**Background**

Small offices and branch sites keep their network gear in shallow cabinets and wall racks, where a normal file server doesn't fit. They need a rack-mounted network storage server, one unit high and short in depth, that they fill with their own drives. It sells in the middle of the market, so cost matters, but not before live drive changes. We expect to build 4,000 a year.

**Goals**

- Take four 3.5-inch SATA drives (SFF-8301, 101.6 x 147 x 26.1 mm, 650 g, 8 W each), or 2.5-inch drives in the same places.
- Let the user change one from the front, running, without tools and with at most 30 N at the finger. Each plug takes 45 N to join or part, over 4.3 mm.
- Take three M.2 2280 cards of 5 W, changed from the rear with the case closed. Their openings must also pass an E1.S device 33.75 mm wide and 15 mm thick.
- Show ten status lights and a power button at the front.
- Offer two RJ45 network ports and two USB ports.

**Constraints**

- Rack: EIA-310, 1U (44.45 mm). Front 482.6 mm wide, slots 465.1 mm apart, body under 450 mm.
- Depth: at most 340 mm behind the rack's mounting face without plugs, and 35 mm in front of it.
- Mass: at most 5.5 kg without drives. Side rails are sold apart.
- Mains: 100 to 240 V through a C14 inlet. The electronics and drives draw about 75 W.
- Indoors, 0 to 40 °C, cool aisle in front. Cooling air may warm by 20 K at most.
- Earth pin to case: 0.1 ohm at most. The usual radio-emission rules for office equipment apply.
- The maker is a sheet-metal and electronics assembly firm. Its deburring drum takes only small pieces, and assembly is by hand.

The designer's answer:

**Four drives across one rack unit**

Two drives stacked are 52.2 mm high, so all four must lie side by side. They take 406.4 mm of a body that must stay under 450. I make the body 430 mm wide and 43 mm high, which leaves 1.45 mm to the next unit.

Four closed boxes would need eight side walls. I use one roof over all the bays, with a folded cheek at each end and three single dividers of 1.9 mm steel. That gives bays 104.3 mm wide for trays of 103.7, or 0.3 mm of play a side. The height adds up from the floor: 1.2 sheet, 0.9 tray, 0.5 pads and 26.1 drive make 28.7 mm. The roof's underside is at 29.9.

The trays fill the width, so lights and button have no place beside them. An ear reaches only 27.4 mm beyond the case, and the rack screw and a handle need that. The lights and button go into a black strip 10.9 mm high above the trays. Ten clear pipes carry light to it from a small board on the roof.

The roof does several jobs. Its front lip carries the strip, and a ledge on the lip holds the cover's front edge down by four headed studs. Eight legs at the back carry the backplane and stop the trays, so the sockets don't take the push. Three posts stop 0.3 mm under the cover and take a hand that leans there.

**Getting a live drive out with one finger**

A plain grip would mean pulling 45 N with a fingertip, followed by a jerk as the plug lets go. I use a lever on an upright 2 mm pin at the tray's left. Its toe presses on the front edge of the wall at its left, a divider or the case side, with an arm of 5.7 mm at most against about 70 mm to the finger. That needs 45 x 5.7 / 70 = 3.7 N, pulling square to the lever. At 72 degrees the toe has moved the tray 5.5 mm. The plug needs 4.3, and a stop at 60 degrees would give only 4.4, with nothing left for tolerances. I allow 0.3 mm between the wall's edge and the roof's legs, 0.2 on the tray's length, 0.2 on the mouldings, 0.35 on drive and socket, and 0.07 of play at the pin. That is 1.12 mm in all, so 4.4 are left at the worst.

The lever then meets a stop in the tray front and serves as the handle. On the way in, a hook on its short end enters a slot in that wall and draws the tray home. A snap catch keeps the lever shut. I expect the catch to let go at about 20 N, so it sets the finger force, and that needs a test.

Each tray is a steel frame, a moulded front, a shield spring and the lever. Flat-head screws hold the drive, because 0.3 mm of side play leaves no room for raised heads. The frame's floor has a second set of holes for 2.5-inch drives, placed so that their plug meets the same socket. Two pegs in the roof of each bay stop a tray that is upside down.

**What fits behind the drives**

The backplane ends 167.6 mm from the front, and I put the rear wall's inner face at 290.1. That leaves 122 mm for everything else. From left to right stand the supply (76 mm), three fans (124), the ports with a reset hole (59) and three rear trays at 44 mm pitch (132): 391 of 425 mm.

M.2 cards on the main board would be cheaper, but the case would have to be opened to change them. Each card sits instead on an adapter board with an E1.S edge, in a steel tray held by one captive thumb screw. The rear windows are 35 x 17 mm, so the larger device passes too.

Cabinet walls can block side vents, so air runs from front to rear. The 75 W of load and the supply's loss make about 83 W. For a rise of 15 K that needs 83 / (1.2 x 1005 x 0.015) = 4.6 l/s. The air enters through the levers and finger recesses. Their holes add up to about 2,000 mm2, so it moves at 2.3 m/s. It passes the drives, rises through the roof, crosses the backplane's windows and leaves by the fans.

A 40 mm fan is the largest that stands upright in this height. Each moves 5.7 l/s in free air. I fit three, since the holes and boards will cost much of that. A baffle on the deck under the rear trays keeps part of the flow along the cards. The processor makes 12 W and gets a finned aluminium sink in front of the middle fan.

An enclosed 150 W supply with its own fuse and C14 inlet is bought in. It gives twice the steady load. Whether that covers four drives spinning up at once has to be worked out from their starting current; if not, the backplane must start them in turn. Connectors, fans and fasteners are bought too; the four kinds of circuit board are our own.

**Dies where the count is high**

At 4,000 a year, pan, cover, roof and deck are punched on a turret and folded, with no dies of their own. They are galvanised steel, 1.2 mm, or 0.8 for the cover. Threads are tapped in drawn collars: 1.2 mm of sheet and 1.2 of collar give an M4 screw 3.4 turns. The collars under the rack ears also stand in the ears' holes as dowels.

Tray frames and shield springs come to 16,000, rear trays to 12,000 and ears to 8,000, so these earn progressive dies. The 12,000 dividers are blanked. Levers, fronts, handles and the button are moulded in flame-retardant PC-ABS, and the strip and light pipes in polycarbonate. These need draft and fairly even walls.

Pan, cover, roof, deck and tray frames are too large for the deburring drum, and unbrushed they would cut the hands of assemblers and users. The shop sets up a bench with a powered brush for them, which they pass after folding and before anything is clinched in. That makes eight pieces a unit, or 32,000 a year: about 530 hours of labour, if each takes a minute.

**Order of assembly**

1. Clinch standoffs, posts and studs.
2. Stand the dividers in the pan, lower the roof, and rivet the bare chassis.
3. Screw in the backplane, then the deck.
4. Fit light pipes, button and indicator board, then the strip.
5. Fit the insulating film, supply, earth lead, main board, heat sink and fans, and plug the leads.
6. Slide the cover on and drive its three rear screws.
7. Fit the ears with their handles.
8. Slide in the loaded trays, the front ones with their levers open.

**Check against the brief**

- **Rack:** met. 482.6 mm wide, slots 465.1 apart, 43 mm high of 44.45. The body is 437.8 mm over the ear screws, under the 450 allowed.
- **Depth:** met. 301 mm of 340 behind the mounting face to the thumb screws, 29 of 35 in front to the handles, with the levers shut. An open lever stands about 76 mm out during a drive change.
- **Mass:** met. The pieces add up to 4.9 kg without drives, against 5.5.
- **Front drives:** both sizes fit. A loaded tray swaps without tools, but fixing a new drive in a tray takes a screwdriver, so the tool-free change is missed unless a spare tray stands ready loaded. The lever moves the tray 5.5 mm, or 4.4 at the worst of my allowances, against the plug's 4.3. Whether real trays and drives keep within these allowances is to be tested. Finger force: to be tested.
- **Rear cards:** met for fitting three M.2 cards and changing them with the case closed. Their temperature at 5 W each and 40 °C isn't shown; the heat's way through pad and tray to the air has to be worked out. A single-sided card lies 8.1 mm above the tray, out of reach of the 7.5 mm thermal pad, so such cards need three more pads of 1.5 mm in the box, which the parts list doesn't have yet. The E1.S device passes the window but needs its own carrier.
- **Lights, button and ports:** provided. The high-speed data lanes still have to be laid, and the processor's core regulator still has to be drawn with a real part before release.
- **Mains:** met by the bought supply, which takes 100 to 240 V through its C14 inlet and gives 150 W against about 75.
- **Air rise:** to be tested at 40 °C against the 20 K allowed, along with the temperatures of drives and processor. The fans have no flaps, so a stopped one lets air back in; the flow with the other two has to be measured.
- **Earth bond and radio emissions:** to be tested. The shield's fingers touch only part of each bay's width; if emissions are too high, their row must be made longer.
- **Cost:** not costed.

Some weak spots stay open. With drives the unit weighs about 7.5 kg. Hung by its ears alone, with its weight halfway back, it puts 74 N x 0.145 m = 10.7 N·m on them, or about 250 N on each rack screw. I'd use rails for transport, and the ears alone need a test.

The brush can't reach every edge of a folded piece, and those edges stay as cut. The ones a hand can reach must be brushed flat before folding, which the hours above leave out. The tray frames are folded in their die, so there the die must coin these edges. The grip of clinched studs and posts in thin sheet needs a pull test. The lever has no spring to hold it open, and the mains cord has no retainer. Before release the lever needs a detent at its open end, and the inlet a wire clip.

**What comes next**

The model below doesn't have these changes yet, and both hold up its release.

1. Load the ears without rails. If they stay bent, make them of thicker steel; the body's width has room for it.
2. Hold the drives in their trays without screws, the 2.5-inch ones too. How this fits into the narrow bay has to be worked out.

design.py (build123d, millimetres) builds the pieces and their assembly, and ends with product, the parts list, where each made piece names the folder of its shop programs. Its other words: bodies: what moves as one, the first standing still; joins: how the copies of a body hold; joints: a tree, each at 0 in the pose drawn; after: joints that move first; holds_by: the pair that keeps a setting, or hand, or load; stops: copies that meet at the end of a range; followers: pushed along until they touch; cables: drawn only; order: each copy with the way it comes from, and how far; show: about six seconds of the product at work; stands: false if it is held, hung or bolted down; mounted: what a wall, door or bench holds; comes_out: pulls right out; pushed: stays until it is moved on; bends: pressed aside as the other moves; limbs: a latch, tab or flap that bends as part of its piece; yearly: how many are made in a year; spec: the ratings, loads, sizes and flows of such a product; tools: tool points with their payload. Part 1 of 2:

FILE: design.py
"""Short-depth 1U storage server: four drive trays in front, three E1.S trays behind."""
from math import cos, radians, sin, sqrt

from build123d import *

WIDTH, DEPTH, HEIGHT = 430, 292.1, 43
MID = HEIGHT / 2
T, T_COVER, T_TRAY, T_DIVIDER, T_EAR, T_SHIELD = 1.21, 0.76, 0.91, 1.9, 1.9, 0.15  # sheet gauges
PCB, DRAFT = 1.6, 0.6
M2_HOLE, M3_HOLE, CLINCH_HOLE, TIP_HOLE = 2.2, 3.4, 4.2, 4.8
RIVET, RIVET_HEAD = 3.1, 4.9
COLLAR = {3: 1.1, 4: 1.2}  # height of a drawn and tapped collar, by thread; with the sheet it gives three turns or more
LEFT, RIGHT, FORE, AFT, DOWN, UP = (-1, 0, 0), (1, 0, 0), (0, -1, 0), (0, 1, 0), (0, 0, -1), (0, 0, 1)
SIDES = (-1, 1)

# Pan and cover
PAN_X, PAN_Y, WALL_Z = 213.9, DEPTH - T_COVER, 41.4
IN_X, IN_Y = PAN_X - T, PAN_Y - T
CORNER_TAB_Y, CORNER_TAB_Z, CORNER_GAP = 278, (3.5, 32), 0.05
CORNER_RIVETS = [(284, 8.5), (284, 27)]
RAIL_HOLES_Y, RAIL_STUD_Y = (192, 262), 220
SKIRT_Y, SKIRT_Z, COVER_Z = 56, 33.2, HEIGHT - T_COVER
LUG_Y, LUG_Z, LUG_W, LUG_L, COVER_SLIDE = 70, 35.6, 6, 2.8, 6  # cover tabs in L-slots
COVER_FLANGES = [(-212, -126), (2, 68), (202.5, 212)]
COVER_LANDS = [(a[1] + 2.5, b[0] - 2.5) for a, b in zip(COVER_FLANGES, COVER_FLANGES[1:])]  # here it lies on the rear wall
DIMPLES, DIMPLE_D, DIMPLE_H = [(100 + 25 * i, 37.3) for i in range(8)], 2, 0.38  # they earth the skirts
COVER_SCREWS_X, REAR_SCREW_Z = (-207, 61, 207), 37
EDGE_BREAK, LONG_CUT = 0.2, 20  # brushed edges of pan and cover; those out of reach, and the brushed roof, deck and tray frames, are drawn square

# Ears: EIA-310 rack face
RACK_W, RACK_HOLES, RACK_SLOT = 482.6, 465.1, (10, 7)
EAR_LEG, EAR_R, EAR_HOLE = 54, 4, 5.45  # the pan's collars stand in the holes as dowels
EAR_SCREWS = [(y, s * 13) for y in (16, 48) for s in SIDES]
HANDLE_X, HANDLE_W, HANDLE_H, HANDLE_REACH, HANDLE_WALL = 223.5, 10, 34, 27, 5.4
HANDLE_ARCH, HANDLE_PILOT = HANDLE_REACH - 4.4, 13
HANDLE_SCREWS_Z = [s * (HANDLE_H - HANDLE_WALL) / 2 for s in SIDES]
TAPPING, TAPPING_HEAD, PILOT = 2.9, 5.6, 2.3

# Drive cage
CHEEK_X = IN_X - T
PITCH = (CHEEK_X + T_DIVIDER / 2) / 2
BAYS = [(i - 1.5) * PITCH for i in range(4)]
DIVIDERS = [-PITCH, 0, PITCH]
ROOF_Z, CAGE_Y, BACKPLANE_Y = 29.9, 159, 166
ROOF_R = 1  # inside the bends of lip and cheeks; the outer trays' walls pass under the cheeks' bends
CHEEK_RIVETS = [(y, 18.5) for y in (18, 68, 118)]
CHEEK_NOTCHES_Z, CHEEK_NOTCH = [15 + s * z for z in (4.7, 9.3) for s in SIDES], (0.5, 2.5)
TENONS_Y, TENON_W, TENON_HOLE, TENON_HEAD = (16, 82, 148), 2.85, 3.8, 5.6
LEG_Y, LEG_W, LEG_PLAY = BACKPLANE_Y - COLLAR[3], 8, (1, 0.3)  # the backplane stands clear of the legs, on their collars
LEG_SCREWS = [(b + x, z) for b in BAYS for x, z in ((-6, 24), (45.5, 9))]
ROOF_VENT, ROOF_VENT_PITCH, ROOF_VENTS_Y = (23, 60), 33, (40, 114)
LATCH_SLOT_Y, LATCH_SLOT_H = (2, 10), 12
KEYS, KEY_D, KEY_H = [(b + s * 47.5, 9) for b in BAYS for s in SIDES], 3.5, 0.7  # they stop a tray that is upside down
LEDGE_Y, STUD_Y, STUD_D, STUD_NECK = 8, 9.8, 7, 2.5  # the heads of the cover's studs slide under a ledge of the lip
COVER_POSTS, POST_H = [(x + 9, 152) for x in DIVIDERS], 12  # they bear a hand that leans on the cover

# Indicator strip
STRIP_T, STRIP_Z, STRIP_PEGS_X = 2.4, (31.2, 42.1), (-190, 190)
LAMP_Z, LAMP_D, LAMPS_X = 36.5, 4, [69.5 + 7.5 * i for i in range(10)]
BUTTON_X, BUTTON_D, BUTTON_PLAY, SWITCH_TRAVEL = 145.3, 4.4, 0.4, 0.2  # the play takes up the tolerances from lip to switch
BUTTON_STROKE = BUTTON_PLAY + SWITCH_TRAVEL
LIP_Y = STRIP_T + T
PANEL_X, PANEL_Y, PANEL_Z = (62, 152), (LIP_Y + 2, 31), ROOF_Z + 4  # indicator board
SWITCH_Y = PANEL_Y[0] + 1.75
PLUNGER_Y, BAR_T = SWITCH_Y - 2.1, 1.7
PANEL_SCREWS = [(BAYS[2] + ROOF_VENT_PITCH / 2, 20), (BAYS[3] - ROOF_VENT_PITCH / 2, 20)]

# Front tray, about the middle of its bay
TRAY_W, TRAY_H, TRAY_Z, TRAY_TRAVEL = 103.7, 26, 15.5, 170
FACE_Y, WALL_Y, BACK_Y = -3, 7, 10
RECESS_X, RECESS_H = (25.9, 47.6), 20
POST_X = (RECESS_X[1] + TRAY_W / 2) / 2
PIVOT_X, PIVOT_Y, PIN_D, KNUCKLE_R, EYE_T, SWING = -48, 3.2, 2, 3.6, 2.5, 72
PIN_HOLE, PIN_BORE = PIN_D - 0.02, PIN_D + 0.15  # in the eyes and in the lever
LEVER_X, LEVER_WALL, NECK = (-44.2, 25.6), 1.8, 4.4
VENT, VENT_PITCH, LEVER_VENTS_X, RECESS_VENTS_X = (3, 1.4), (3.23, 3.84), -39.8, 29
TOE_R, TOE_ANGLE, TOE_ROOT = 5.7, 228, (-2.2, -2.1)
HOOK_L, HOOK_Y, HOOK_H = 5.6, LATCH_SLOT_Y[0] - PIVOT_Y + 0.05, 10
HEEL = [(-2.2, 9.4), (2.5, 2.5)]  # the face that stops the open lever
EJECT = round(PIVOT_Y + TOE_R * sin(radians(TOE_ANGLE - SWING)), 2)
CATCH_X, CATCH_T, CATCH_Z, BARB = 23.3, 1.6, (1.5, 9.5), 0.8
CATCH_NOTCH, RIB_END_X, RIB_DRAFT = (CATCH_X + 1, CATCH_Z[0] - 1), 19.3, 5
BOSSES_X, WINDOWS_X, WINDOW = (-33, 14), (-20, 1, 38), (19, 19)
TAIL_NOTCH = (PIVOT_X + 9, HOOK_H + 1)  # room for hook and heel: how far in it reaches, and its height
SHIELD_VENT, SHIELD_PITCH, FINGERS_X = 4.2, 4.8, [-24.5 + 7 * i for i in range(5)]
FRAME_Y, FRAME_TOP, PAD_H, PAD_D = BACK_Y + T_SHIELD, ROOF_Z - 0.4, 0.5, 6

# SFF-8301 3.5-inch drive, SFF-8201 2.5-inch holes, SFF-8323 plug
DRIVE_W, DRIVE_L, DRIVE_H, DRIVE_END = 101.6, 147, 26.1, 161
DRIVE_Z = T + T_TRAY + PAD_H
DRIVE_HOLES = [(DRIVE_END - y, DRIVE_Z + 6.35) for y in (28.5, 130.1)]
DRIVE_THREAD, DRIVE_HEAD, DRIVE_SCREW_L, DRIVE_SCREW_HOLE = 3.5, 5.4, 4.5, 4.1  # 6-32, 3.56 deep at most
SMALL_HOLES = [(DRIVE_W / 2 - x, DRIVE_END - y) for x in (4.07, 65.79) for y in (14, 90.6)]
DRIVE_PADS = [(x, y) for x in (-7, 38) for y in (80, 138)]
SATA_X, SATA_Z, SATA_TONGUE = 20.68, DRIVE_Z + 3.5, (36, 1.2)

# Rear trays: SFF-TA-1006 E1.S outline, SFF-TA-1002 1C card edge, M.2 2280 card
SLOT_PITCH, DECK_Z, SLED_W, SLED_H, SLED_Y, SLED_NOSE, SLED_TRAVEL = 44, POST_H + T, 37.4, 10, 180, 9, 125
SLOTS = [92 + SLOT_PITCH * i for i in range(3)]
SLOT_WINDOW, SLED_PLAY = (35, 17), 0.3  # the window passes a drive 33.75 wide and 15 thick on a tray's floor
GUIDE_X, GUIDE_W, GUIDE_L = SLED_W / 2 + SLED_PLAY + T / 2, 10, 4
GUIDES = [(x + s * GUIDE_X, y + 7 * s, s) for x in SLOTS for s in SIDES for y in (206, 264)][2:]  # the baffle's bend is the first
DECK_X, DECK_Y, DECK_NOTCH, BAFFLE_Y, BAFFLE_Z = (SLOTS[0] - SLED_W / 2 - 2 * T, 206), 170.5, (26, 8), 250, 41.7
DECK_SCREWS = [(SLOTS[i] + SLOT_PITCH / 2, y) for i, y in ((0, 180), (1, 180), (0, 280), (2, 280))]
CARD_W, CARD_L, CARD_Y, CARD_EDGE, CARD_LIFT = 31.5, 111.49, 171, (18.4, 7.5), 4  # a 9.5 case reaches 4 under its card
SLED_TOP = DECK_Z + T_TRAY
CARD_Z = SLED_TOP + CARD_LIFT
CARD_SCREWS, CARD_POST_D = [(-12.2, 107.5), (12.2, 107.5)], 3.5
CARD_TAB_W, CARD_TAB_L = 6, 3.4  # one tab under and one over each bare edge of the card
CARD_TABS = [(CARD_Y + 34, CARD_Z - T_TRAY / 2, 1), (CARD_Y + 44, CARD_Z + PCB + 0.15 + T_TRAY / 2, -1)]
GAP_PAD, GAP_PAD_Y, M2_CHIP = (16, 56, 7.5), 64, 1.35
M2_W, M2_L, M2_Y, M2_LIFT, M2_T = 22, 80, 24, 2.5, 0.8
THUMB_HOLE, THUMB_TURNS, FACEPLATE_Z = 5.6, 7, COVER_Z - 0.5  # the cover slides off over the faceplates

# Boards, supply and fans
# The boards carry power and management copper; their SATA, PCIe, memory, USB and network lanes are left out
BACKPLANE_X, BACKPLANE_Z, LEAD_NOTCH = 211, (1.8, 41.3), (10, 6)
BACKPLANE_VENTS_X, BACKPLANE_VENT, BACKPLANE_VENT_Z = (-185, -145, -79, -39, *SLOTS), (26, 14), 31  # air for supply, sink and slots
MAIN_X, MAIN_Y, MAIN_STEP, MAIN_Z = (-124, 64.5), (179, 289.6), (2, 268), 6
MAIN_TOP = MAIN_Z + PCB
MAIN_SCREWS = [(-119, 183), (-30, 183), (58, 183), (-119, 263), (6, 262), (58, 262)]
CPU, CPU_SIZE, MEMORY = (-62, 231), (35, 24, 1.6), (25, 212)
SINK_W, SINK_L, SINK_BASE, FIN_T, FIN_H, FIN_PITCH, FINS = 96, 50, 4, 1.5, 26, 5.5, 14  # its film of paste is left out
SINK_HOLES, SINK_HOLE = [(x, y) for x in (-42.5, 42.5) for y in (-17, 17)], 4.4
SINK_SCREWS = [(CPU[0] + x, CPU[1] + y) for x, y in SINK_HOLES]
SPRING_D, SPRING_WIRE, SPRING_FITTED, SPRING_FREE = 6, 0.7, 8.4, 11
SINK_PADS = [(CPU[0] + i * 33, CPU[1] + j * 17) for i in SIDES for j in SIDES]  # they keep the sink from rocking on the die
SINK_PAD_D, SINK_PAD_T = 6, 2.4  # foam, drawn free; squeezed by a third, it leaves the springs' force to the die
JACKS_X, JACK, USB_X, USB, RESET_X = (11.6, 30.8), (16, 21.3, 13.5), 49.2, (14.6, 17.5, 15.6), 61
JACK_LEGS, USB_LEGS = [(5.71, 10.94, 3.25), (7.75, 13.99, 1.63)], [(6.57, 9.5, 2.3), (6.57, 15.18, 2.3)]  # aside, back, drill
FANS_X, FAN_Z, FAN, FAN_T, FAN_HOLES = (-104, -62, -20), 21.9, 40, 20, 32
FAN_SCREWS = [(x + i * FAN_HOLES / 2, FAN_Z + j * FAN_HOLES / 2) for x in FANS_X for i in SIDES for j in SIDES]
GRILLE_D, GRILLE_PITCH, FAN_SCREW_HOLE, PORT_PLAY = 4.6, 5.9, 4.4, 0.8
SUPPLY_X, SUPPLY, FILM_T, INLET, INLET_Z = -166, (76, 102, 32), 0.25, (30, 22), 18
SUPPLY_Y = IN_Y - SUPPLY[1]
SUPPLY_SCREWS_X, SUPPLY_FOOT, EARTH = (SUPPLY_X - 28, SUPPLY_X + 28), (-150, 182), (-190, 180)
MAIN_PLUGS = {"power": (-106.5, 186), "drives": (-80, 186), "sata": (-59, 184), "pcie": (-13, 184), "panel": (49, 184)}
POWER_PITCH, POWER_PAIRS = 3, {"power": 3, "drives": 2}  # Micro-Fit 3.0: six pins in, four out, so the two leads can't be swapped
FAN_PLUGS = [(x, 262.5) for x in FANS_X]
BACKPLANE_PLUGS, PANEL_PLUG, PLUG_H = {"drives": (-94, 18), "sata": (2.5, 22), "pcie": (27, 22)}, (106, 27.5), 9


def seat(point, way):
    """A place on a face, with z pointing out of the face."""
    return Plane(point, z_dir=way).location


def walls(x, points, way=1):
    """Seats at both sides of the case, facing out (1) or in (-1)."""
    return [seat((s * x, y, z), (s * way, 0, 0)) for s in SIDES for y, z in points]


def level(z, points, way=UP):
    return [seat((x, y, z), way) for x, y in points]


def across(y, points, way=AFT):
    return [seat((x, y, z), way) for x, z in points]


def beyond(seats, distance):
    """The seats that face the other way, on the far side of a grip."""
    return [s * Location((0, 0, -distance), (180, 0, 0)) for s in seats]


EAR_SEATS = walls(PAN_X, [(y, MID + z) for y, z in EAR_SCREWS])
RAIL_SEATS = walls(IN_X, [(y, MID) for y in RAIL_HOLES_Y], -1)
CHEEK_SEATS, CORNER_SEATS = walls(PAN_X, CHEEK_RIVETS), walls(PAN_X, CORNER_RIVETS)
DIMPLE_SEATS, KEY_SEATS = walls(PAN_X, DIMPLES), level(ROOF_Z, KEYS, DOWN)
TENONS = [(x, y) for x in DIVIDERS for y in TENONS_Y]
FLOOR_TENONS, ROOF_TENONS = level(0, TENONS, DOWN), level(ROOF_Z + T, TENONS)
PAN_SINKS, ROOF_SINKS = CHEEK_SEATS + CORNER_SEATS + beyond(CORNER_SEATS, 2 * T + CORNER_GAP), beyond(CHEEK_SEATS, 2 * T)
STUD_SEATS = level(HEIGHT, [(x, STUD_Y) for x in BAYS])
REAR_SEATS = across(IN_Y, [(x, REAR_SCREW_Z) for x in (*COVER_SCREWS_X, *SLOTS)], FORE)
LEG_SEATS = across(LEG_Y, LEG_SCREWS)
PAN_STANDOFFS = [*MAIN_SCREWS, *SINK_SCREWS, SUPPLY_FOOT]
HANDLE_SEATS = across(T_EAR, [(HANDLE_X - PAN_X, z) for z in HANDLE_SCREWS_Z])
DRIVE_SEATS = walls(TRAY_W / 2, DRIVE_HOLES)
CARD_SEATS = level(SLED_TOP, [(x, CARD_Y + y) for x, y in CARD_SCREWS])


def about(middle, size):
    return middle - size / 2, middle + size / 2


def block(xs, ys, zs, mode=Mode.ADD):
    """A box between three pairs of limits."""
    with Locations(tuple(sum(pair) / 2 for pair in (xs, ys, zs))):
        Box(*(abs(b - a) for a, b in (xs, ys, zs)), mode=mode)


def rod(d, z0, z1, mode=Mode.ADD):
    with Locations((0, 0, (z0 + z1) / 2)):
        Cylinder(d / 2, abs(z1 - z0), mode=mode)


def holes(seats, d, depth):
    with Locations(*seats):
        rod(d, 0, -depth, Mode.SUBTRACT)


def pilot_holes(seats, depth):
    """Cored holes for tapping screws, with draft."""
    taper = depth * sin(radians(DRAFT)) / 2
    with Locations(*seats):
        Cone(PILOT / 2 - taper, PILOT / 2 + taper, depth, align=(Align.CENTER, Align.CENTER, Align.MAX), mode=Mode.SUBTRACT)


def cone_head(head, shank, mode=Mode.ADD):
    """A 90 degree head that lies under z = 0."""
    Cone(shank / 2, head / 2, (head - shank) / 2, align=(Align.CENTER, Align.CENTER, Align.MAX), mode=mode)


def countersinks(seats, head=RIVET_HEAD, d=RIVET, t=T):
    holes(seats, d, t)
    with Locations(*seats):
        cone_head(head, d, Mode.SUBTRACT)


def collars(seats, thread, t=T):
    with Locations(*seats):
        rod(thread + t, 0, COLLAR[thread])
        rod(thread, -t, COLLAR[thread], Mode.SUBTRACT)


def dimples(seats):
    for z, mode in (0, Mode.ADD), (-T, Mode.SUBTRACT):
        with Locations(*seats), Locations((0, 0, z + DIMPLE_H / 2)):
            Cone(DIMPLE_D / 2 + DIMPLE_H, DIMPLE_D / 2, DIMPLE_H, mode=mode)


def half_shears(seats, d, h, t):
    with Locations(*seats):
        rod(d, 0, h)
        rod(d, -t, h - t, Mode.SUBTRACT)


def bent(plane, line, t, *spans, r=None):
    """Sheet of thickness t along a middle line, over each span of the axis square to the plane."""
    way = sum(plane.z_dir)
    with BuildPart() as sheet:
        for start, end in spans:
            with BuildSketch(plane.offset(way * start)):
                with BuildLine():
                    FilletPolyline(*line, radius=(r or t) + t / 2)
                trace(line_width=t)
            extrude(amount=end - start, dir=plane.z_dir * way)
    return sheet.part


def channel(half, base, tip, t, *spans, r=None):
    """A U along y: outside half width, middle of its web, tips of its legs."""
    x = half - t / 2
    return bent(Plane.XZ, [(-x, tip), (-x, base), (x, base), (x, tip)], t, *spans, r=r)


def cut_edges(sheet, t):
    """Both edges of each long cut through a sheet of thickness t."""
    cuts = sheet.faces().filter_by(GeomType.PLANE).filter_by(lambda f: LONG_CUT < f.area / t < f.outer_wire().length / 2)
    return cuts.edges().filter_by(lambda e: abs(e.length - t) > 0.01)


def rims(sheet, axis, end):
    """The edges of the openings in the outermost face along an axis."""
    return [e for rim in sheet.faces().sort_by(axis)[end].inner_wires() for e in rim.edges()]


def upright_breaks(corners):
    """Breaks the outer edge at the end of a wall or flange."""
    with Locations(*[(x, y, MID) for x, y in corners]):
        Box(EDGE_BREAK * sqrt(2), EDGE_BREAK * sqrt(2), HEIGHT, rotation=(0, 0, 45), mode=Mode.SUBTRACT)


def front_plane(y):
    """Sketch x and z at a depth; a positive extrusion comes forward."""
    return Plane.XZ.offset(-y)


def vent_field(first, columns, rows):
    """Staggered oblong vents: long and short columns in turn."""
    return [(first + i * VENT_PITCH[0], (j - (rows - i % 2 - 1) / 2) * VENT_PITCH[1])
            for i in range(columns) for j in range(rows - i % 2)]

def make_base_pan(brushed=True):
    corner_x, wall_end = IN_X - CORNER_GAP - T / 2, IN_Y - T
    rear_x, rear_y = corner_x - 1.5 * T, PAN_Y - T / 2
    grille = [(x + (i + j / 2) * GRILLE_PITCH, FAN_Z + j * GRILLE_PITCH * sqrt(3) / 2)
              for x in FANS_X for i in range(-3, 4) for j in range(-3, 4) if abs(i + j) < 4]
    ports = [*((x, JACK) for x in JACKS_X), (USB_X, USB)]
    with BuildPart() as pan:
        add(channel(PAN_X, T / 2, WALL_Z, T, (0, wall_end)))
        add(bent(Plane.YZ, [(CORNER_TAB_Y, T / 2), (rear_y, T / 2), (rear_y, WALL_Z)], T, (-rear_x, rear_x)))
        add(bent(Plane.XY, [(-corner_x, CORNER_TAB_Y), (-corner_x, rear_y), (corner_x, rear_y),
                            (corner_x, CORNER_TAB_Y)], T, CORNER_TAB_Z))
        for xs in COVER_LANDS:
            block(xs, (IN_Y, PAN_Y), (WALL_Z, COVER_Z))
        # Side walls: the rail stud's hole; L-slots for the cover and room for the lever's hook
        slot_top, entry = LUG_Z + T_COVER / 2 + 0.4, about(LUG_Y + COVER_SLIDE, LUG_W + 2)
        block((-PAN_X, PAN_X), (LUG_Y - LUG_W / 2 - 1, entry[1]), (slot_top - 2.5, slot_top), Mode.SUBTRACT)
        block((-PAN_X, PAN_X), entry, (slot_top, WALL_Z), Mode.SUBTRACT)
        block((-PAN_X, -IN_X), LATCH_SLOT_Y, about(TRAY_Z, LATCH_SLOT_H), Mode.SUBTRACT)
        holes(walls(PAN_X, [(RAIL_STUD_Y, MID)]), CLINCH_HOLE, T)
        dimples(DIMPLE_SEATS)
        # Floor
        holes(level(T, PAN_STANDOFFS + DECK_SCREWS), CLINCH_HOLE, T)
        holes(level(T, [EARTH]), 4, T)
        with Locations(*[(x, LEG_Y - T / 2) for x, _ in LEG_SCREWS]):
            Box(LEG_W + LEG_PLAY[0], T + LEG_PLAY[1], 2 * T, mode=Mode.SUBTRACT)
        countersinks(FLOOR_TENONS, TENON_HEAD, TENON_HOLE)
        # Rear wall
        with BuildSketch(front_plane(PAN_Y)):
            with Locations(*grille):
                Circle(GRILLE_D / 2)
            with Locations(*FAN_SCREWS):
                Circle(FAN_SCREW_HOLE / 2)
            with Locations(*[(x, INLET_Z) for x in SUPPLY_SCREWS_X], (RESET_X, MAIN_TOP + 1)):
                Circle(3.8 / 2)
            with Locations((SUPPLY_X, INLET_Z)):
                Rectangle(INLET[0] + PORT_PLAY, INLET[1] + PORT_PLAY)
            for x, (w, _, h) in ports:
                with Locations((x, MAIN_TOP + h / 2)):
                    Rectangle(w + PORT_PLAY, h + PORT_PLAY)
            with Locations(*[(x, DECK_Z - SLED_PLAY) for x in SLOTS]):  # the shoulders hold a tray's side walls down
                for size in SLOT_WINDOW, (SLED_W + 2 * SLED_PLAY + 0.2, SLED_H + 2 * SLED_PLAY + 0.1):
                    Rectangle(*size, align=(Align.CENTER, Align.MIN))
        extrude(amount=T, mode=Mode.SUBTRACT)
        countersinks(PAN_SINKS)
        collars(EAR_SEATS + RAIL_SEATS, 4)
        collars(REAR_SEATS, 3)
        if brushed:
            open_cuts = cut_edges(pan, T).filter_by(lambda e: not CORNER_TAB_Y - T < e.center().Y < IN_Y - T / 2)
            chamfer([*open_cuts, *rims(pan, Axis.Y, -1)], EDGE_BREAK)
            upright_breaks([(s * PAN_X, wall_end) for s in SIDES])
            with Locations(*beyond(RAIL_SEATS, T)):
                cone_head(4 + 2 * EDGE_BREAK, 4, Mode.SUBTRACT)
    return pan.part

def make_top_cover(brushed=True):
    top, flat = HEIGHT - T_COVER / 2, WIDTH / 2 - 2 * T_COVER
    rear_y, inside, skirt = DEPTH - T_COVER / 2, WIDTH / 2 - T_COVER, (SKIRT_Y, DEPTH - 2 * T_COVER)
    with BuildPart() as cover:
        add(channel(WIDTH / 2, top, SKIRT_Z, T_COVER, skirt))
        block((-flat, flat), (0, SKIRT_Y), about(top, T_COVER))
        add(bent(Plane.YZ, [(SKIRT_Y, top), (rear_y, top), (rear_y, SKIRT_Z)], T_COVER, *COVER_FLANGES))
        for xs in COVER_LANDS:
            block(xs, (SKIRT_Y, DEPTH), about(top, T_COVER))
        holes(across(DEPTH, [(x, REAR_SCREW_Z) for x in COVER_SCREWS_X]), M3_HOLE, T_COVER)
        holes(STUD_SEATS, STUD_D, T_COVER)  # flush clinched heads, as galvanised sheet takes no weld studs
        for s in SIDES:  # lanced tabs
            block((s * inside, s * WIDTH / 2), about(LUG_Y, LUG_W), (LUG_Z, LUG_Z + LUG_L), Mode.SUBTRACT)
            root = s * (inside + T_COVER / 2)
            block((root, root - s * LUG_L), about(LUG_Y, LUG_W), about(LUG_Z, T_COVER))
        if brushed:
            chamfer([*cut_edges(cover, T_COVER), *rims(cover, Axis.X, 0), *rims(cover, Axis.X, -1)], EDGE_BREAK)
            upright_breaks([(s * WIDTH / 2, y) for s in SIDES for y in skirt] + [(x, DEPTH) for xs in COVER_FLANGES for x in xs])
    return cover.part


def make_cage_roof():
    mid, flat, lip, leg = ROOF_Z + T / 2, CHEEK_X - T, STRIP_T + T / 2, LEG_Y - T / 2
    cheek_z, ledge = 2 * T + 0.1, COVER_Z - T / 2
    with BuildPart() as roof:
        add(channel(IN_X, mid, cheek_z, T, (LIP_Y + T, CAGE_Y), r=ROOF_R))
        add(bent(Plane.YZ, [(LEDGE_Y, ledge), (lip, ledge), (lip, mid), (leg - 1.5 * T, mid)], T, (-flat, flat), r=ROOF_R))
        add(bent(Plane.YZ, [(CAGE_Y, mid), (leg, mid), (leg, 0.3)], T, *[about(x, LEG_W) for x, _ in LEG_SCREWS]))
        for s in SIDES:
            block((s * CHEEK_X, s * IN_X), (0, LIP_Y + T), (cheek_z, ROOF_Z - 2 * T))
        for z in CHEEK_NOTCHES_Z:
            block((-IN_X, IN_X), (0, CHEEK_NOTCH[0]), about(z, CHEEK_NOTCH[1]), Mode.SUBTRACT)
        block((-IN_X, -CHEEK_X), LATCH_SLOT_Y, about(TRAY_Z, LATCH_SLOT_H), Mode.SUBTRACT)
        holes(walls(IN_X, [(y, MID + z) for y, z in EAR_SCREWS if MID + z < ROOF_Z]), TIP_HOLE, T)
        with Locations(*[(b + i * ROOF_VENT_PITCH, y, mid) for b in BAYS for i in (-1, 0, 1) for y in ROOF_VENTS_Y]):
            Box(*ROOF_VENT, T, mode=Mode.SUBTRACT)
        holes(level(ROOF_Z + T, PANEL_SCREWS + COVER_POSTS), CLINCH_HOLE, T)
        holes(across(LIP_Y, [(x, LAMP_Z) for x in LAMPS_X]), CLINCH_HOLE, T)
        holes(across(LIP_Y, [(BUTTON_X, LAMP_Z)]), BUTTON_D + 0.2, T)
        holes(across(LIP_Y, [(STRIP_PEGS_X[1], LAMP_Z)]), M3_HOLE, T)
        block(about(STRIP_PEGS_X[0], 6), (STRIP_T, LIP_Y), about(LAMP_Z, M3_HOLE), Mode.SUBTRACT)  # slot for the strip's far peg
        countersinks(ROOF_SINKS)
        countersinks(ROOF_TENONS, TENON_HEAD, TENON_HOLE)
        half_shears(KEY_SEATS, KEY_D, KEY_H, T)
        collars(LEG_SEATS, 3)
    return roof.part


def make_divider(riveted=True):
    """Its tenons pass through floor and roof, and are riveted flush."""
    ends = level(0, [(0, y) for y in TENONS_Y], DOWN) + level(ROOF_Z + T, [(0, y) for y in TENONS_Y])
    with BuildPart() as head:
        rod(TENON_HOLE, 0, -T)
        cone_head(TENON_HEAD, TENON_HOLE)
    with BuildPart() as divider:
        with BuildSketch(Plane.YZ):
            with Locations((CAGE_Y / 2, (T + ROOF_Z) / 2)):
                RectangleRounded(CAGE_Y, ROOF_Z - T, 1)
            with Locations((sum(LATCH_SLOT_Y) / 2, TRAY_Z)):
                RectangleRounded(LATCH_SLOT_Y[1] - LATCH_SLOT_Y[0], LATCH_SLOT_H, 1, mode=Mode.SUBTRACT)
            if not riveted:
                with Locations(*[(y, (T + ROOF_Z) / 2) for y in TENONS_Y]):
                    Rectangle(TENON_W, ROOF_Z - T + 2 * head.part.volume / TENON_W / T_DIVIDER)
        extrude(amount=T_DIVIDER / 2, both=True)
        if riveted:
            with Locations(*ends):
                add(head.part)
    return divider.part


def make_rack_ear():
    reach, mid = RACK_W / 2 - PAN_X, T_EAR / 2
    with BuildPart() as ear:
        add(bent(Plane.XY, [(reach, mid), (mid, mid), (mid, EAR_LEG)], T_EAR, (-MID, MID)))
        fillet(ear.edges().filter_by(Axis.Y).group_by(Axis.X)[-1]
               + ear.edges().filter_by(Axis.X).group_by(Axis.Y)[-1], EAR_R)
        with BuildSketch(front_plane(T_EAR)):
            with Locations((RACK_HOLES / 2 - PAN_X, 0)):
                SlotOverall(*RACK_SLOT)
        extrude(amount=T_EAR, mode=Mode.SUBTRACT)
        holes([seat((T_EAR, y, z), RIGHT) for y, z in EAR_SCREWS], EAR_HOLE, T_EAR)
        countersinks(HANDLE_SEATS, TAPPING_HEAD, TAPPING + 0.2, T_EAR)
    return ear.part


def arch(reach, half, draft):
    """A D whose straight side lies on y = 0."""
    nose = half - reach * sin(radians(draft))
    with BuildSketch() as shape:
        Polygon((0, -half), (0, half), (-reach, nose), (-reach, -nose), align=None)
        fillet(shape.vertices().group_by(Axis.X)[0], nose - 0.5)
    return shape.sketch


def make_handle():
    opening = HANDLE_H / 2 - HANDLE_WALL
    with BuildPart() as handle:
        with BuildSketch(front_plane(0)):
            Rectangle(HANDLE_W, 2 * HANDLE_H)
        extrude(amount=HANDLE_REACH + 1, taper=DRAFT)
        with BuildSketch(Plane.YZ):
            add(arch(HANDLE_REACH, HANDLE_H / 2, DRAFT))
            add(arch(HANDLE_ARCH, opening, 3), mode=Mode.SUBTRACT)
        extrude(amount=HANDLE_W, both=True, mode=Mode.INTERSECT)
        pilot_holes(across(0, [(0, z) for z in HANDLE_SCREWS_Z]), HANDLE_PILOT)
    return handle.part


def make_indicator_strip():
    with BuildPart() as strip:
        with BuildSketch(front_plane(STRIP_T)):
            with Locations((0, sum(STRIP_Z) / 2)):
                Rectangle(2 * IN_X - 0.6, STRIP_Z[1] - STRIP_Z[0])
            with Locations(*[(x, LAMP_Z) for x in LAMPS_X]):
                Circle(LAMP_D / 2 + 0.1, mode=Mode.SUBTRACT)
            with Locations((BUTTON_X, LAMP_Z)):
                Circle(BUTTON_D / 2 + 0.2, mode=Mode.SUBTRACT)
        extrude(amount=STRIP_T)
        with Locations(*across(STRIP_T, [(x, LAMP_Z) for x in STRIP_PEGS_X])):  # pegs
            rod(3, 0, 2)
    return strip.part


def make_light_guide():
    with BuildPart() as guide:
        with BuildSketch(front_plane(LIP_Y)) as pipes:
            with Locations(*[(x, LAMP_Z) for x in LAMPS_X]):
                Circle(LAMP_D / 2)
        extrude(amount=LIP_Y, taper=DRAFT)
        with BuildSketch(front_plane(LIP_Y + BAR_T)):  # tie bar
            add(pipes.sketch_local)
            with Locations(((LAMPS_X[0] + LAMPS_X[-1]) / 2, LAMP_Z - 2.5)):
                Rectangle(LAMPS_X[-1] - LAMPS_X[0] + LAMP_D, 2.6)
        extrude(amount=BAR_T)
    return guide.part


def make_power_button():
    with BuildPart() as button:
        with BuildSketch():
            Circle(BUTTON_D / 2)
        extrude(amount=LIP_Y + 0.3, taper=DRAFT)
        fillet(button.edges().sort_by(Axis.Z)[-1], 0.4)
        rod(BUTTON_D + 2.2, 0, -0.9)  # flange
        rod(1.6, 0, LIP_Y + BUTTON_PLAY - PLUNGER_Y)
    return button.part


def tray_windows():
    """Air windows behind the lever and behind the recess, about the tray's mid height."""
    return [(x, 0) for x in WINDOWS_X]


def make_tray_frame():
    floor, rear, flat = T + T_TRAY / 2, LEG_Y - T, TRAY_W / 2 - 2 * T_TRAY
    flange = FRAME_Y + T_TRAY / 2
    with BuildPart() as frame:
        add(channel(TRAY_W / 2, floor, FRAME_TOP, T_TRAY, (FRAME_Y + 4, rear)))
        fillet(frame.edges().filter_by(Axis.X).group_by(Axis.Z)[-1], 5)
        add(bent(Plane.YZ, [(flange, TRAY_Z + TRAY_H / 2), (flange, floor), (rear, floor)], T_TRAY, (-flat, flat)))
        with BuildSketch(Plane.XY.offset(T)):
            with Locations((-32, 88)):
                RectangleRounded(22, 128, 4)
            with Locations((15.5, 88)):
                RectangleRounded(32, 128, 4)
        extrude(amount=T_TRAY, mode=Mode.SUBTRACT)
        with BuildSketch(Plane.YZ):
            with Locations((sum(y for y, _ in DRIVE_HOLES) / 2, TRAY_Z)):
                RectangleRounded(82, 16, 4)
        extrude(amount=TRAY_W, both=True, mode=Mode.SUBTRACT)
        with BuildSketch(front_plane(FRAME_Y + T_TRAY)):
            with Locations((0, TRAY_Z)):
                with Locations(*tray_windows()):
                    RectangleRounded(*WINDOW, 1, mode=Mode.ADD)
                with Locations(*[(x, 0) for x in BOSSES_X]):
                    Circle(M3_HOLE / 2)
                with Locations(CATCH_NOTCH):
                    Rectangle(5, TRAY_H, align=(Align.CENTER, Align.MIN))
                with Locations((TAIL_NOTCH[0], 0)):
                    Rectangle(TRAY_H, TAIL_NOTCH[1], align=(Align.MAX, Align.CENTER))
        extrude(amount=T_TRAY, mode=Mode.SUBTRACT)
        countersinks(DRIVE_SEATS + level(T, SMALL_HOLES, DOWN), DRIVE_HEAD, DRIVE_SCREW_HOLE, T_TRAY)
        half_shears(level(T + T_TRAY, DRIVE_PADS), PAD_D, PAD_H, T_TRAY)  # pads under the drive
    return frame.part


def tail_notch():
    """The room in a tray's front for hook and heel; its slanted end is where the open lever's heel lies."""
    a, b = (Vector(p).rotate(Axis.Z, -SWING) + (PIVOT_X, PIVOT_Y) for p in HEEL)
    stop = [(a.X + (y - a.Y) * (b.X - a.X) / (b.Y - a.Y), y) for y in (WALL_Y, BACK_Y)]
    with BuildPart() as notch:
        with BuildSketch():
            Polygon(*stop, (-TRAY_W / 2, BACK_Y), (-TRAY_W / 2, WALL_Y), align=None)
        extrude(amount=TAIL_NOTCH[1] / 2, both=True)
    return notch.part


def make_tray_front():
    eye_w = 2 * KNUCKLE_R
    with BuildPart() as front:
        with BuildSketch(front_plane(BACK_Y)):
            Rectangle(TRAY_W, TRAY_H)
            with Locations(*tray_windows()[:-1]):
                RectangleRounded(*WINDOW, 1, mode=Mode.SUBTRACT)
            with Locations(*vent_field(RECESS_VENTS_X, 5, 5)):
                SlotOverall(*VENT, mode=Mode.SUBTRACT)
        extrude(amount=BACK_Y - WALL_Y)
        # Frame of the finger recess
        with BuildSketch(front_plane(WALL_Y)):
            with Locations(((RECESS_X[0] + TRAY_W / 2) / 2, 0)):
                Rectangle(TRAY_W / 2 - RECESS_X[0], TRAY_H)
            with Locations((RECESS_X[0], 0)):
                Rectangle(2 * (RECESS_X[1] - RECESS_X[0]), RECESS_H, mode=Mode.SUBTRACT)
        extrude(amount=WALL_Y - FACE_Y, taper=DRAFT)
        # Eyes of the pivot
        with BuildSketch(front_plane(WALL_Y)):
            with Locations(*[(PIVOT_X, s * (TRAY_H - EYE_T) / 2) for s in SIDES]):
                Rectangle(eye_w, EYE_T)
        extrude(amount=WALL_Y - PIVOT_Y + KNUCKLE_R, taper=DRAFT)
        tips = [e for e in front.edges() if abs(e.center().Y - PIVOT_Y + KNUCKLE_R) < 0.01 and e.length < EYE_T]
        fillet(tips, KNUCKLE_R - 0.15)
        holes(level(TRAY_H / 2, [(PIVOT_X, PIVOT_Y)]), PIN_HOLE, TRAY_H)
        # Screw bosses, the hollow of the post, the heel's stop and the catch's notch
        with BuildSketch(front_plane(WALL_Y)):
            with Locations(*[(x, 0) for x in BOSSES_X]):
                Circle(3)
        extrude(amount=WALL_Y, taper=DRAFT)
        pilot_holes(across(BACK_Y, [(x, 0) for x in BOSSES_X]), BACK_Y)
        with BuildSketch(front_plane(BACK_Y)):
            with Locations((POST_X, 0)):
                Rectangle(1.4, TRAY_H - 3)
        extrude(amount=4.2, taper=DRAFT, mode=Mode.SUBTRACT)
        add(tail_notch(), mode=Mode.SUBTRACT)
        block((CATCH_X, RECESS_X[0]), (WALL_Y, BACK_Y), (CATCH_NOTCH[1], TRAY_H / 2), Mode.SUBTRACT)
        block((CATCH_X, RECESS_X[0] + 0.6), (WALL_Y, BACK_Y), (CATCH_NOTCH[1], RECESS_H / 2), Mode.SUBTRACT)
    return front.part


def polar(r, angle):
    return r * cos(radians(angle)), r * sin(radians(angle))

def make_lever():
    """About its pivot."""
    x0, x1, catch, rib_end = (x - PIVOT_X for x in (*LEVER_X, CATCH_X, RIB_END_X))
    face, wall, back = (y - PIVOT_Y for y in (FACE_Y, WALL_Y, BACK_Y))
    inside = face + LEVER_WALL
    with BuildPart() as tail:  # the hook that draws the tray in, and the heel behind it
        with BuildSketch():
            Polygon((-HOOK_L, HOOK_Y), (0, HOOK_Y), *HEEL[::-1], (-3.4, HEEL[0][1]), (-KNUCKLE_R, 2.9), (-HOOK_L, 0.9), align=None)
        extrude(amount=HOOK_H / 2, both=True)
        with BuildSketch(front_plane(HOOK_Y)):
            Rectangle(TRAY_H, HOOK_H)
        extrude(amount=-TRAY_H, taper=DRAFT, mode=Mode.INTERSECT)
    with BuildPart() as lever:
        with BuildSketch(front_plane(0)) as outline:
            with Locations(((x0 + x1) / 2, 0)):
                Rectangle(x1 - x0, TRAY_H)
        extrude(amount=-face, taper=DRAFT)
        extrude(outline.sketch, amount=-wall, taper=DRAFT)
        with BuildSketch(front_plane(wall)):  # hollow back
            with Locations((x1, 0)):
                Rectangle(2 * (x1 - x0 - LEVER_WALL), TRAY_H - 2 * LEVER_WALL + 0.4)
        extrude(amount=wall - inside, taper=DRAFT, mode=Mode.SUBTRACT)
        with BuildSketch(front_plane(wall)):  # the ribs end short of the fingertip
            with Locations((x1, 0)):
                Rectangle(2 * (x1 - rib_end), 2 * TRAY_H)
        extrude(amount=wall - inside, taper=RIB_DRAFT, mode=Mode.SUBTRACT)
        with BuildSketch(front_plane(inside)):
            with Locations(*vent_field(LEVER_VENTS_X - PIVOT_X, 20, 6)):
                SlotOverall(*VENT)
        extrude(amount=LEVER_WALL, mode=Mode.SUBTRACT)
        # Knuckle, with the toe that prises the tray out
        with BuildSketch():
            with BuildLine():
                cam = ThreePointArc(polar(TOE_R, TOE_ANGLE + 12), polar(KNUCKLE_R + 1, 282), polar(KNUCKLE_R - 0.1, 330))
                Polyline(cam @ 1, TOE_ROOT, polar(TOE_R, TOE_ANGLE), cam @ 0)
            make_face()
            Circle(KNUCKLE_R)
            with Locations((x0 - 0.5, 0)):
                Rectangle(3, NECK)
        extrude(amount=TRAY_H / 2 - EYE_T - 0.15, both=True)
        add(tail.part)
        rod(PIN_BORE, -TRAY_H / 2, TRAY_H / 2, Mode.SUBTRACT)
        # Snap catch: steep ramp to let go, gentle ramp to go on
        with BuildSketch(front_plane(inside)):
            with Locations((catch + CATCH_T / 2, sum(CATCH_Z) / 2)):
                Rectangle(CATCH_T, CATCH_Z[1] - CATCH_Z[0])
        extrude(amount=inside - back - 2.6, taper=DRAFT)
        with BuildSketch(Plane.XY.offset(CATCH_Z[0] + 0.3)):
            Polygon((catch + 0.3, back - 0.2), (catch + 0.3, back + 2.6), (catch - BARB, back + 0.8),
                    (catch - BARB, back + 0.45), align=None)
        extrude(amount=CATCH_Z[1] - CATCH_Z[0] - 0.6)
    return lever.part


def make_shield_spring():
    y, top, r = BACK_Y + T_SHIELD / 2, TRAY_H / 2, 6 * T_SHIELD
    knee = Vector(y, top + 0.7)
    crest = knee + polar(6, 168)
    with BuildPart() as shield:
        with BuildSketch(front_plane(FRAME_Y)):
            with Locations((0, -0.5)):
                RectangleRounded(TRAY_W - 6, TRAY_H - 2, 1)
            with Locations(*tray_windows()), GridLocations(SHIELD_PITCH, SHIELD_PITCH, 4, 4):
                RectangleRounded(SHIELD_VENT, SHIELD_VENT, 0.5, mode=Mode.SUBTRACT)
            with Locations(*[(x, 0) for x in BOSSES_X]):
                Circle(M3_HOLE / 2, mode=Mode.SUBTRACT)
            with Locations(CATCH_NOTCH):
                Rectangle(5, TRAY_H, align=(Align.CENTER, Align.MIN), mode=Mode.SUBTRACT)
            with Locations((TAIL_NOTCH[0], 0)):
                Rectangle(TRAY_H, TAIL_NOTCH[1], align=(Align.MAX, Align.CENTER), mode=Mode.SUBTRACT)
        extrude(amount=T_SHIELD)
        add(bent(Plane.YZ, [(y, top - 2), knee, crest, crest + polar(2, 210)], T_SHIELD,
                 *[about(x, 5) for x in FINGERS_X], r=r))
    return shield.part


def make_guide_deck():
    """Its left wall is a baffle: the air from the backplane runs along the trays before it turns to the fans."""
    mid, wall, ramp = DECK_Z - T / 2, DECK_X[0] + T / 2, IN_Y - 6
    with BuildPart() as deck:
        add(bent(Plane.YZ, [(DECK_Y, mid), (ramp, mid), Vector(ramp, mid) + polar(5, -30)], T, (DECK_X[0] + 2 * T, DECK_X[1])))
        add(bent(Plane.XZ, [(wall, BAFFLE_Z), (wall, mid), (SLOTS[0], mid)], T, (DECK_Y, BAFFLE_Y)))
        for x in SLOTS:  # it drops in past the sockets
            block(about(x, DECK_NOTCH[0]), (DECK_Y, DECK_Y + DECK_NOTCH[1]), about(mid, T), Mode.SUBTRACT)
        for x, y, s in GUIDES:  # lanced tabs beside the trays
            block((x, x - s * GUIDE_L), about(y, GUIDE_W), about(mid, T), Mode.SUBTRACT)
            block(about(x, T), about(y, GUIDE_W), (mid, mid + GUIDE_L))
        holes(level(DECK_Z, DECK_SCREWS), M3_HOLE, T)
    return deck.part

def make_rear_tray():
    """Its round nose finds the deck's guides, and the round ends of its side walls the shoulders of the window."""
    floor, plate, wall = DECK_Z + T_TRAY / 2, PAN_Y + T_TRAY / 2, (SLED_W - T_TRAY) / 2
    flat, nose = SLED_W / 2 - 2 * T_TRAY, SLED_Y + SLED_NOSE
    with BuildPart() as tray:
        add(bent(Plane.YZ, [(SLED_Y, floor), (plate, floor), (plate, FACEPLATE_Z)], T_TRAY, (-flat, flat)))
        block(about(0, SLED_W), (SLED_Y, nose), about(floor, T_TRAY))
        block(about(0, SLOT_PITCH - 1.5), about(plate, T_TRAY), (DECK_Z + 3, FACEPLATE_Z))
        fillet(tray.edges().filter_by(Axis.Z).group_by(Axis.Y)[0], 6)
        fillet(tray.edges().filter_by(Axis.Y).group_by(Axis.Z)[-1], 2)
        sides = channel(SLED_W / 2, floor, DECK_Z + SLED_H, T_TRAY, (nose + 2, PAN_Y - T_TRAY))
        add(sides.fillet(6, sides.edges().filter_by(Axis.X).group_by(Axis.Z)[-1]))
        for s in SIDES:
            for y, z, way in CARD_TABS:
                block(about(s * wall, T_TRAY), about(y, CARD_TAB_W), (z, z + way * CARD_TAB_L), Mode.SUBTRACT)
                block((s * wall, s * (wall - CARD_TAB_L)), about(y, CARD_TAB_W), about(z, T_TRAY))
        holes(across(PAN_Y + T_TRAY, [(0, REAR_SCREW_Z)]), THUMB_HOLE, T_TRAY)
        holes(CARD_SEATS, CARD_POST_D, T_TRAY)
    return tray.part


def make_heat_sink():
    with BuildPart() as sink:
        with BuildSketch(Plane.XZ) as profile:
            Rectangle(SINK_W, SINK_BASE, align=(Align.CENTER, Align.MIN))
            with Locations((0, SINK_BASE)), GridLocations(FIN_PITCH, 0, FINS, 1):
                Rectangle(FIN_T, FIN_H, align=(Align.CENTER, Align.MIN))
            fillet(profile.vertices(), 0.5)
        extrude(amount=SINK_L / 2, both=True)
        holes(level(SINK_BASE, SINK_HOLES), SINK_HOLE, SINK_BASE)
    return sink.part


def make_sink_spring():
    return sleeve(SPRING_D, SPRING_D - 2 * SPRING_WIRE, SPRING_FITTED)


def make_insulating_film():
    with BuildPart() as film:
        with BuildSketch():
            RectangleRounded(SUPPLY[0] + 4, SUPPLY[1] - 2, 3)
        extrude(amount=FILM_T)
    return film.part


def bare_board(corners, screws, hole=3.2, windows=(), window=BACKPLANE_VENT, legs=()):
    with BuildPart() as board:
        with BuildSketch() as outline:
            Polygon(*corners, align=None)
            fillet(outline.vertices(), 1)
            for at, d in [*((at, hole) for at in screws), *legs]:
                with Locations(at):
                    Circle(d / 2, mode=Mode.SUBTRACT)
            for at in windows:
                with Locations(at):
                    RectangleRounded(*window, 2, mode=Mode.SUBTRACT)
        extrude(amount=PCB)
    return board.part


def oblong(xs, ys):
    return [(xs[0], ys[0]), (xs[1], ys[0]), (xs[1], ys[1]), (xs[0], ys[1])]


def make_main_board():
    (x0, x1), (y0, y1), (step_x, step_y) = MAIN_X, MAIN_Y, MAIN_STEP
    ports = [*((x, JACK_LEGS) for x in JACKS_X), (USB_X, USB_LEGS)]
    return bare_board([(x0, y0), (x1, y0), (x1, y1), (step_x, y1), (step_x, step_y), (x0, step_y)], MAIN_SCREWS + SINK_SCREWS,
                      legs=[((x + s * aside, PAN_Y - back), d) for x, legs in ports for aside, back, d in legs for s in SIDES])


def make_backplane():
    """Seen from the rear, so its x runs against the product's. The indicator lead passes through the notch in its top."""
    (x0, x1), top = about(-MAIN_PLUGS["panel"][0], LEAD_NOTCH[0]), BACKPLANE_Z[1]
    corners = oblong((-BACKPLANE_X, BACKPLANE_X), BACKPLANE_Z)
    corners[3:3] = [(x1, top), (x1, top - LEAD_NOTCH[1]), (x0, top - LEAD_NOTCH[1]), (x0, top)]
    return bare_board(corners, [(-x, z) for x, z in LEG_SCREWS], windows=[(-x, BACKPLANE_VENT_Z) for x in BACKPLANE_VENTS_X])


def make_indicator_board():
    return bare_board(oblong(PANEL_X, PANEL_Y), PANEL_SCREWS)


def make_adapter_board():
    half, edge, root = CARD_W / 2, CARD_EDGE[0] / 2, CARD_EDGE[1]
    side = [(edge, 0), (edge, root), (half, root), (half, CARD_L)]
    window = (GAP_PAD[0] + 3, GAP_PAD[1] + 3)  # the pad on the tray reaches the M.2 card through it
    return bare_board(side + [(-x, y) for x, y in side[::-1]], CARD_SCREWS, M2_HOLE, [(0, GAP_PAD_Y)], window)


# Bought parts, to their outside sizes
def sleeve(outside, bore, length):
    with BuildPart() as part:
        rod(outside, 0, length)
        rod(bore, 0, length, Mode.SUBTRACT)
    return part.part


def stepped(*steps):
    """A round part from (diameter, from, to) steps."""
    with BuildPart() as part:
        for step in steps:
            rod(*step)
    return part.part


def cross_recess(d, top):
    with Locations((0, 0, top)), PolarLocations(0, 2, angular_range=180):
        Box(0.8 * d, 0.2 * d, 0.6 * d, mode=Mode.SUBTRACT)


def pan_screw(d, length, head, height):
    with BuildPart() as screw:
        rod(head, 0, height)
        fillet(screw.edges().sort_by(Axis.Z)[-1], height / 2)
        rod(d, 0, -length)
        cross_recess(d, height)
    return screw.part


def flat_screw(d, length, head):
    with BuildPart() as screw:
        cone_head(head, d)
        rod(d, 0, -length)
        cross_recess(d, 0)
    return screw.part


def make_rivet():
    with BuildPart() as rivet:
        rod(RIVET, 0, -2 * T)
        with Locations(Location(), *beyond([Location()], 2 * T)):
            cone_head(RIVET_HEAD, RIVET)
    return rivet.part


def make_sink_screw():
    shoulder = CPU_SIZE[2] + SINK_BASE + SPRING_FITTED
    with BuildPart() as screw:
        for step in (3, -5, 0), (4, 0, shoulder), (7, shoulder, shoulder + 2):
            rod(*step)
        cross_recess(3, shoulder + 2)
    return screw.part


def make_cover_stud():
    under = -T_COVER - T - 0.05
    with BuildPart() as stud:
        rod(STUD_D - 0.2, under, under - 1.2)
        chamfer(stud.edges().sort_by(Axis.Z)[-1], 0.5)
        rod(STUD_NECK, 0, under)
        rod(STUD_D, 0, -T_COVER)
    return stud.part


def make_card_post():
    with BuildPart() as post:
        rod(CARD_POST_D, -T_TRAY, CARD_LIFT)
        rod(2, -T_TRAY, CARD_LIFT, Mode.SUBTRACT)
    return post.part


def make_gap_pad():
    """Drawn free; a double-sided card squeezes it by a tenth, and a single-sided one takes a thin pad more."""
    with BuildPart() as pad:
        Box(*GAP_PAD, align=(Align.CENTER, Align.CENTER, Align.MIN))
    return pad.part


def make_thumb_ferrule():
    with BuildPart() as ferrule:
        rod(THUMB_HOLE, -T_TRAY, 0)
        rod(7.5, 0, 5)
        rod(3.8, -T_TRAY, 5, Mode.SUBTRACT)
    return ferrule.part


def card_socket(body, slot, depth, funnel):
    """A socket that stands on z = 0, with a funnel at the mouth of its slot."""
    with BuildPart() as socket:
        Box(*body, align=(Align.CENTER, Align.CENTER, Align.MIN))
        block(about(0, slot[0]), about(0, slot[1]), (body[2] - depth, body[2]), Mode.SUBTRACT)
        chamfer(socket.faces().sort_by(Axis.Z)[-1].inner_wires()[0].edges(), funnel)
    return socket.part


def make_drive():
    with BuildPart() as drive:
        block(about(0, DRIVE_W), (DRIVE_END - DRIVE_L, DRIVE_END), (DRIVE_Z, DRIVE_Z + DRIVE_H))
        block(about(SATA_X, 44), (DRIVE_END - 5.4, DRIVE_END), (DRIVE_Z, SATA_Z + 3.5), Mode.SUBTRACT)
        block(about(SATA_X, SATA_TONGUE[0]), (DRIVE_END - 5.4, DRIVE_END - 0.3), about(SATA_Z, SATA_TONGUE[1]))
        chamfer(drive.faces().filter_by(Axis.Y).sort_by(Axis.Y)[-2].edges(), 0.3)
        holes(walls(DRIVE_W / 2, DRIVE_HOLES), DRIVE_THREAD, 5)
    return drive.part


def make_m2_socket():
    with BuildPart() as socket:
        block(about(0, M2_W), (-3, 3.5), (0, 4.2))
        block(about(0, 20), (0, 3.5), (M2_LIFT, M2_LIFT + M2_T), Mode.SUBTRACT)
    return socket.part


def make_m2_card():
    with BuildPart() as card:
        block(about(0, 19.85), (0, 4), (0, M2_T))
        block(about(0, M2_W), (4, M2_L), (0, M2_T))
        with Locations((0, GAP_PAD_Y - M2_Y, M2_T / 2)), GridLocations(0, 19, 1, 3):  # chips on both sides
            Box(16, 18, M2_T + 2 * M2_CHIP)
        holes(level(M2_T, [(0, M2_L)]), 3.5, M2_T)
    return card.part


def make_processor():
    with BuildPart() as chip:
        block(about(0, CPU_SIZE[0]), about(0, CPU_SIZE[1]), (0, 1.1))
        block(about(0, 14), about(0, 10), (1.1, CPU_SIZE[2]))
    return chip.part


def make_memory_socket():
    with BuildPart() as socket:
        block(about(0, 73), (-3, 25.8), (0, 5.2))
        block(about(0, 68.6), (3.5, 25.8), (0, 5.2), Mode.SUBTRACT)
        block(about(0, 69.7), (3.5, 22.2), (3.95, 5.2), Mode.SUBTRACT)
        for ys in (0, 18.1), (21.9, 25.8):  # what is left between these clips into the module's notches
            block(about(0, 69.7), ys, (2.7, 3.95), Mode.SUBTRACT)
    return socket.part


def make_memory_module():
    with BuildPart() as module:
        block(about(0, 69.6), (0, 30), (2.7, 3.9))
        for s in SIDES:
            block((s * 33, s * 35), (18, 22), (2.7, 3.9), Mode.SUBTRACT)
        with Locations((0, 17, 4.4)), GridLocations(15, 0, 4, 1):
            Box(10, 13, 1)
    return module.part


def port_shell(width, depth, height):
    """A shield with a spring finger on top and at each side, which press on the rim of its window."""
    block(about(0, width), (-depth, 0), (0, height))
    block(about(0, width + PORT_PLAY), (-3, 0), about(height / 2, 3))
    block(about(0, 3), (-3, 0), (height, height + PORT_PLAY / 2))


def make_network_jack():
    """IEC 60603-7 mouth, latch on top; the face lies at y = 0."""
    with BuildPart() as jack:
        port_shell(*JACK)
        for width, start, top in (11.9, 0, 8.8), (6.3, 0, 10.4), (4.06, 0, 12.2), (6.3, -2.4, 12.2):
            block(about(0, width), (-11.2, start), (2, top), Mode.SUBTRACT)
    return jack.part


def make_usb_socket():
    """Two Type-A mouths, one over the other."""
    with BuildPart() as socket:
        port_shell(*USB)
        for z in 3.6, 12:
            block(about(0, 12.5), (-9, 0), about(z, 5.12), Mode.SUBTRACT)
            block(about(0, 11.1), (-9, -0.5), about(z + 1, 1.84))
    return socket.part


def make_switch(plunger=False):
    with BuildPart() as switch:
        if plunger:
            block(about(0, 1.7), (PLUNGER_Y, SWITCH_Y), (0.25, 1.15))
        else:
            block(about(0, 3.5), about(SWITCH_Y, 2.9), (0, 1.4))
            block(about(0, 1.8), (PLUNGER_Y, SWITCH_Y + SWITCH_TRAVEL), (0.2, 1.2), Mode.SUBTRACT)
    return switch.part


def make_fan_frame():
    """The outlet lies at z = 0."""
    with BuildPart() as frame:
        with BuildSketch():
            RectangleRounded(FAN, FAN, 3)
            Circle(FAN / 2 - 1, mode=Mode.SUBTRACT)
            with GridLocations(FAN_HOLES, FAN_HOLES, 2, 2):
                Circle(3.4 / 2, mode=Mode.SUBTRACT)
        extrude(amount=FAN_T)
        chamfer(frame.faces().sort_by(Axis.Z)[0].outer_wire().edges(), 0.4)
        with BuildSketch():
            Circle(9)
            with PolarLocations(0, 2, 45, 180):
                Rectangle(FAN, 2)
        extrude(amount=2.5)
        rod(3, 0, 14)
    return frame.part
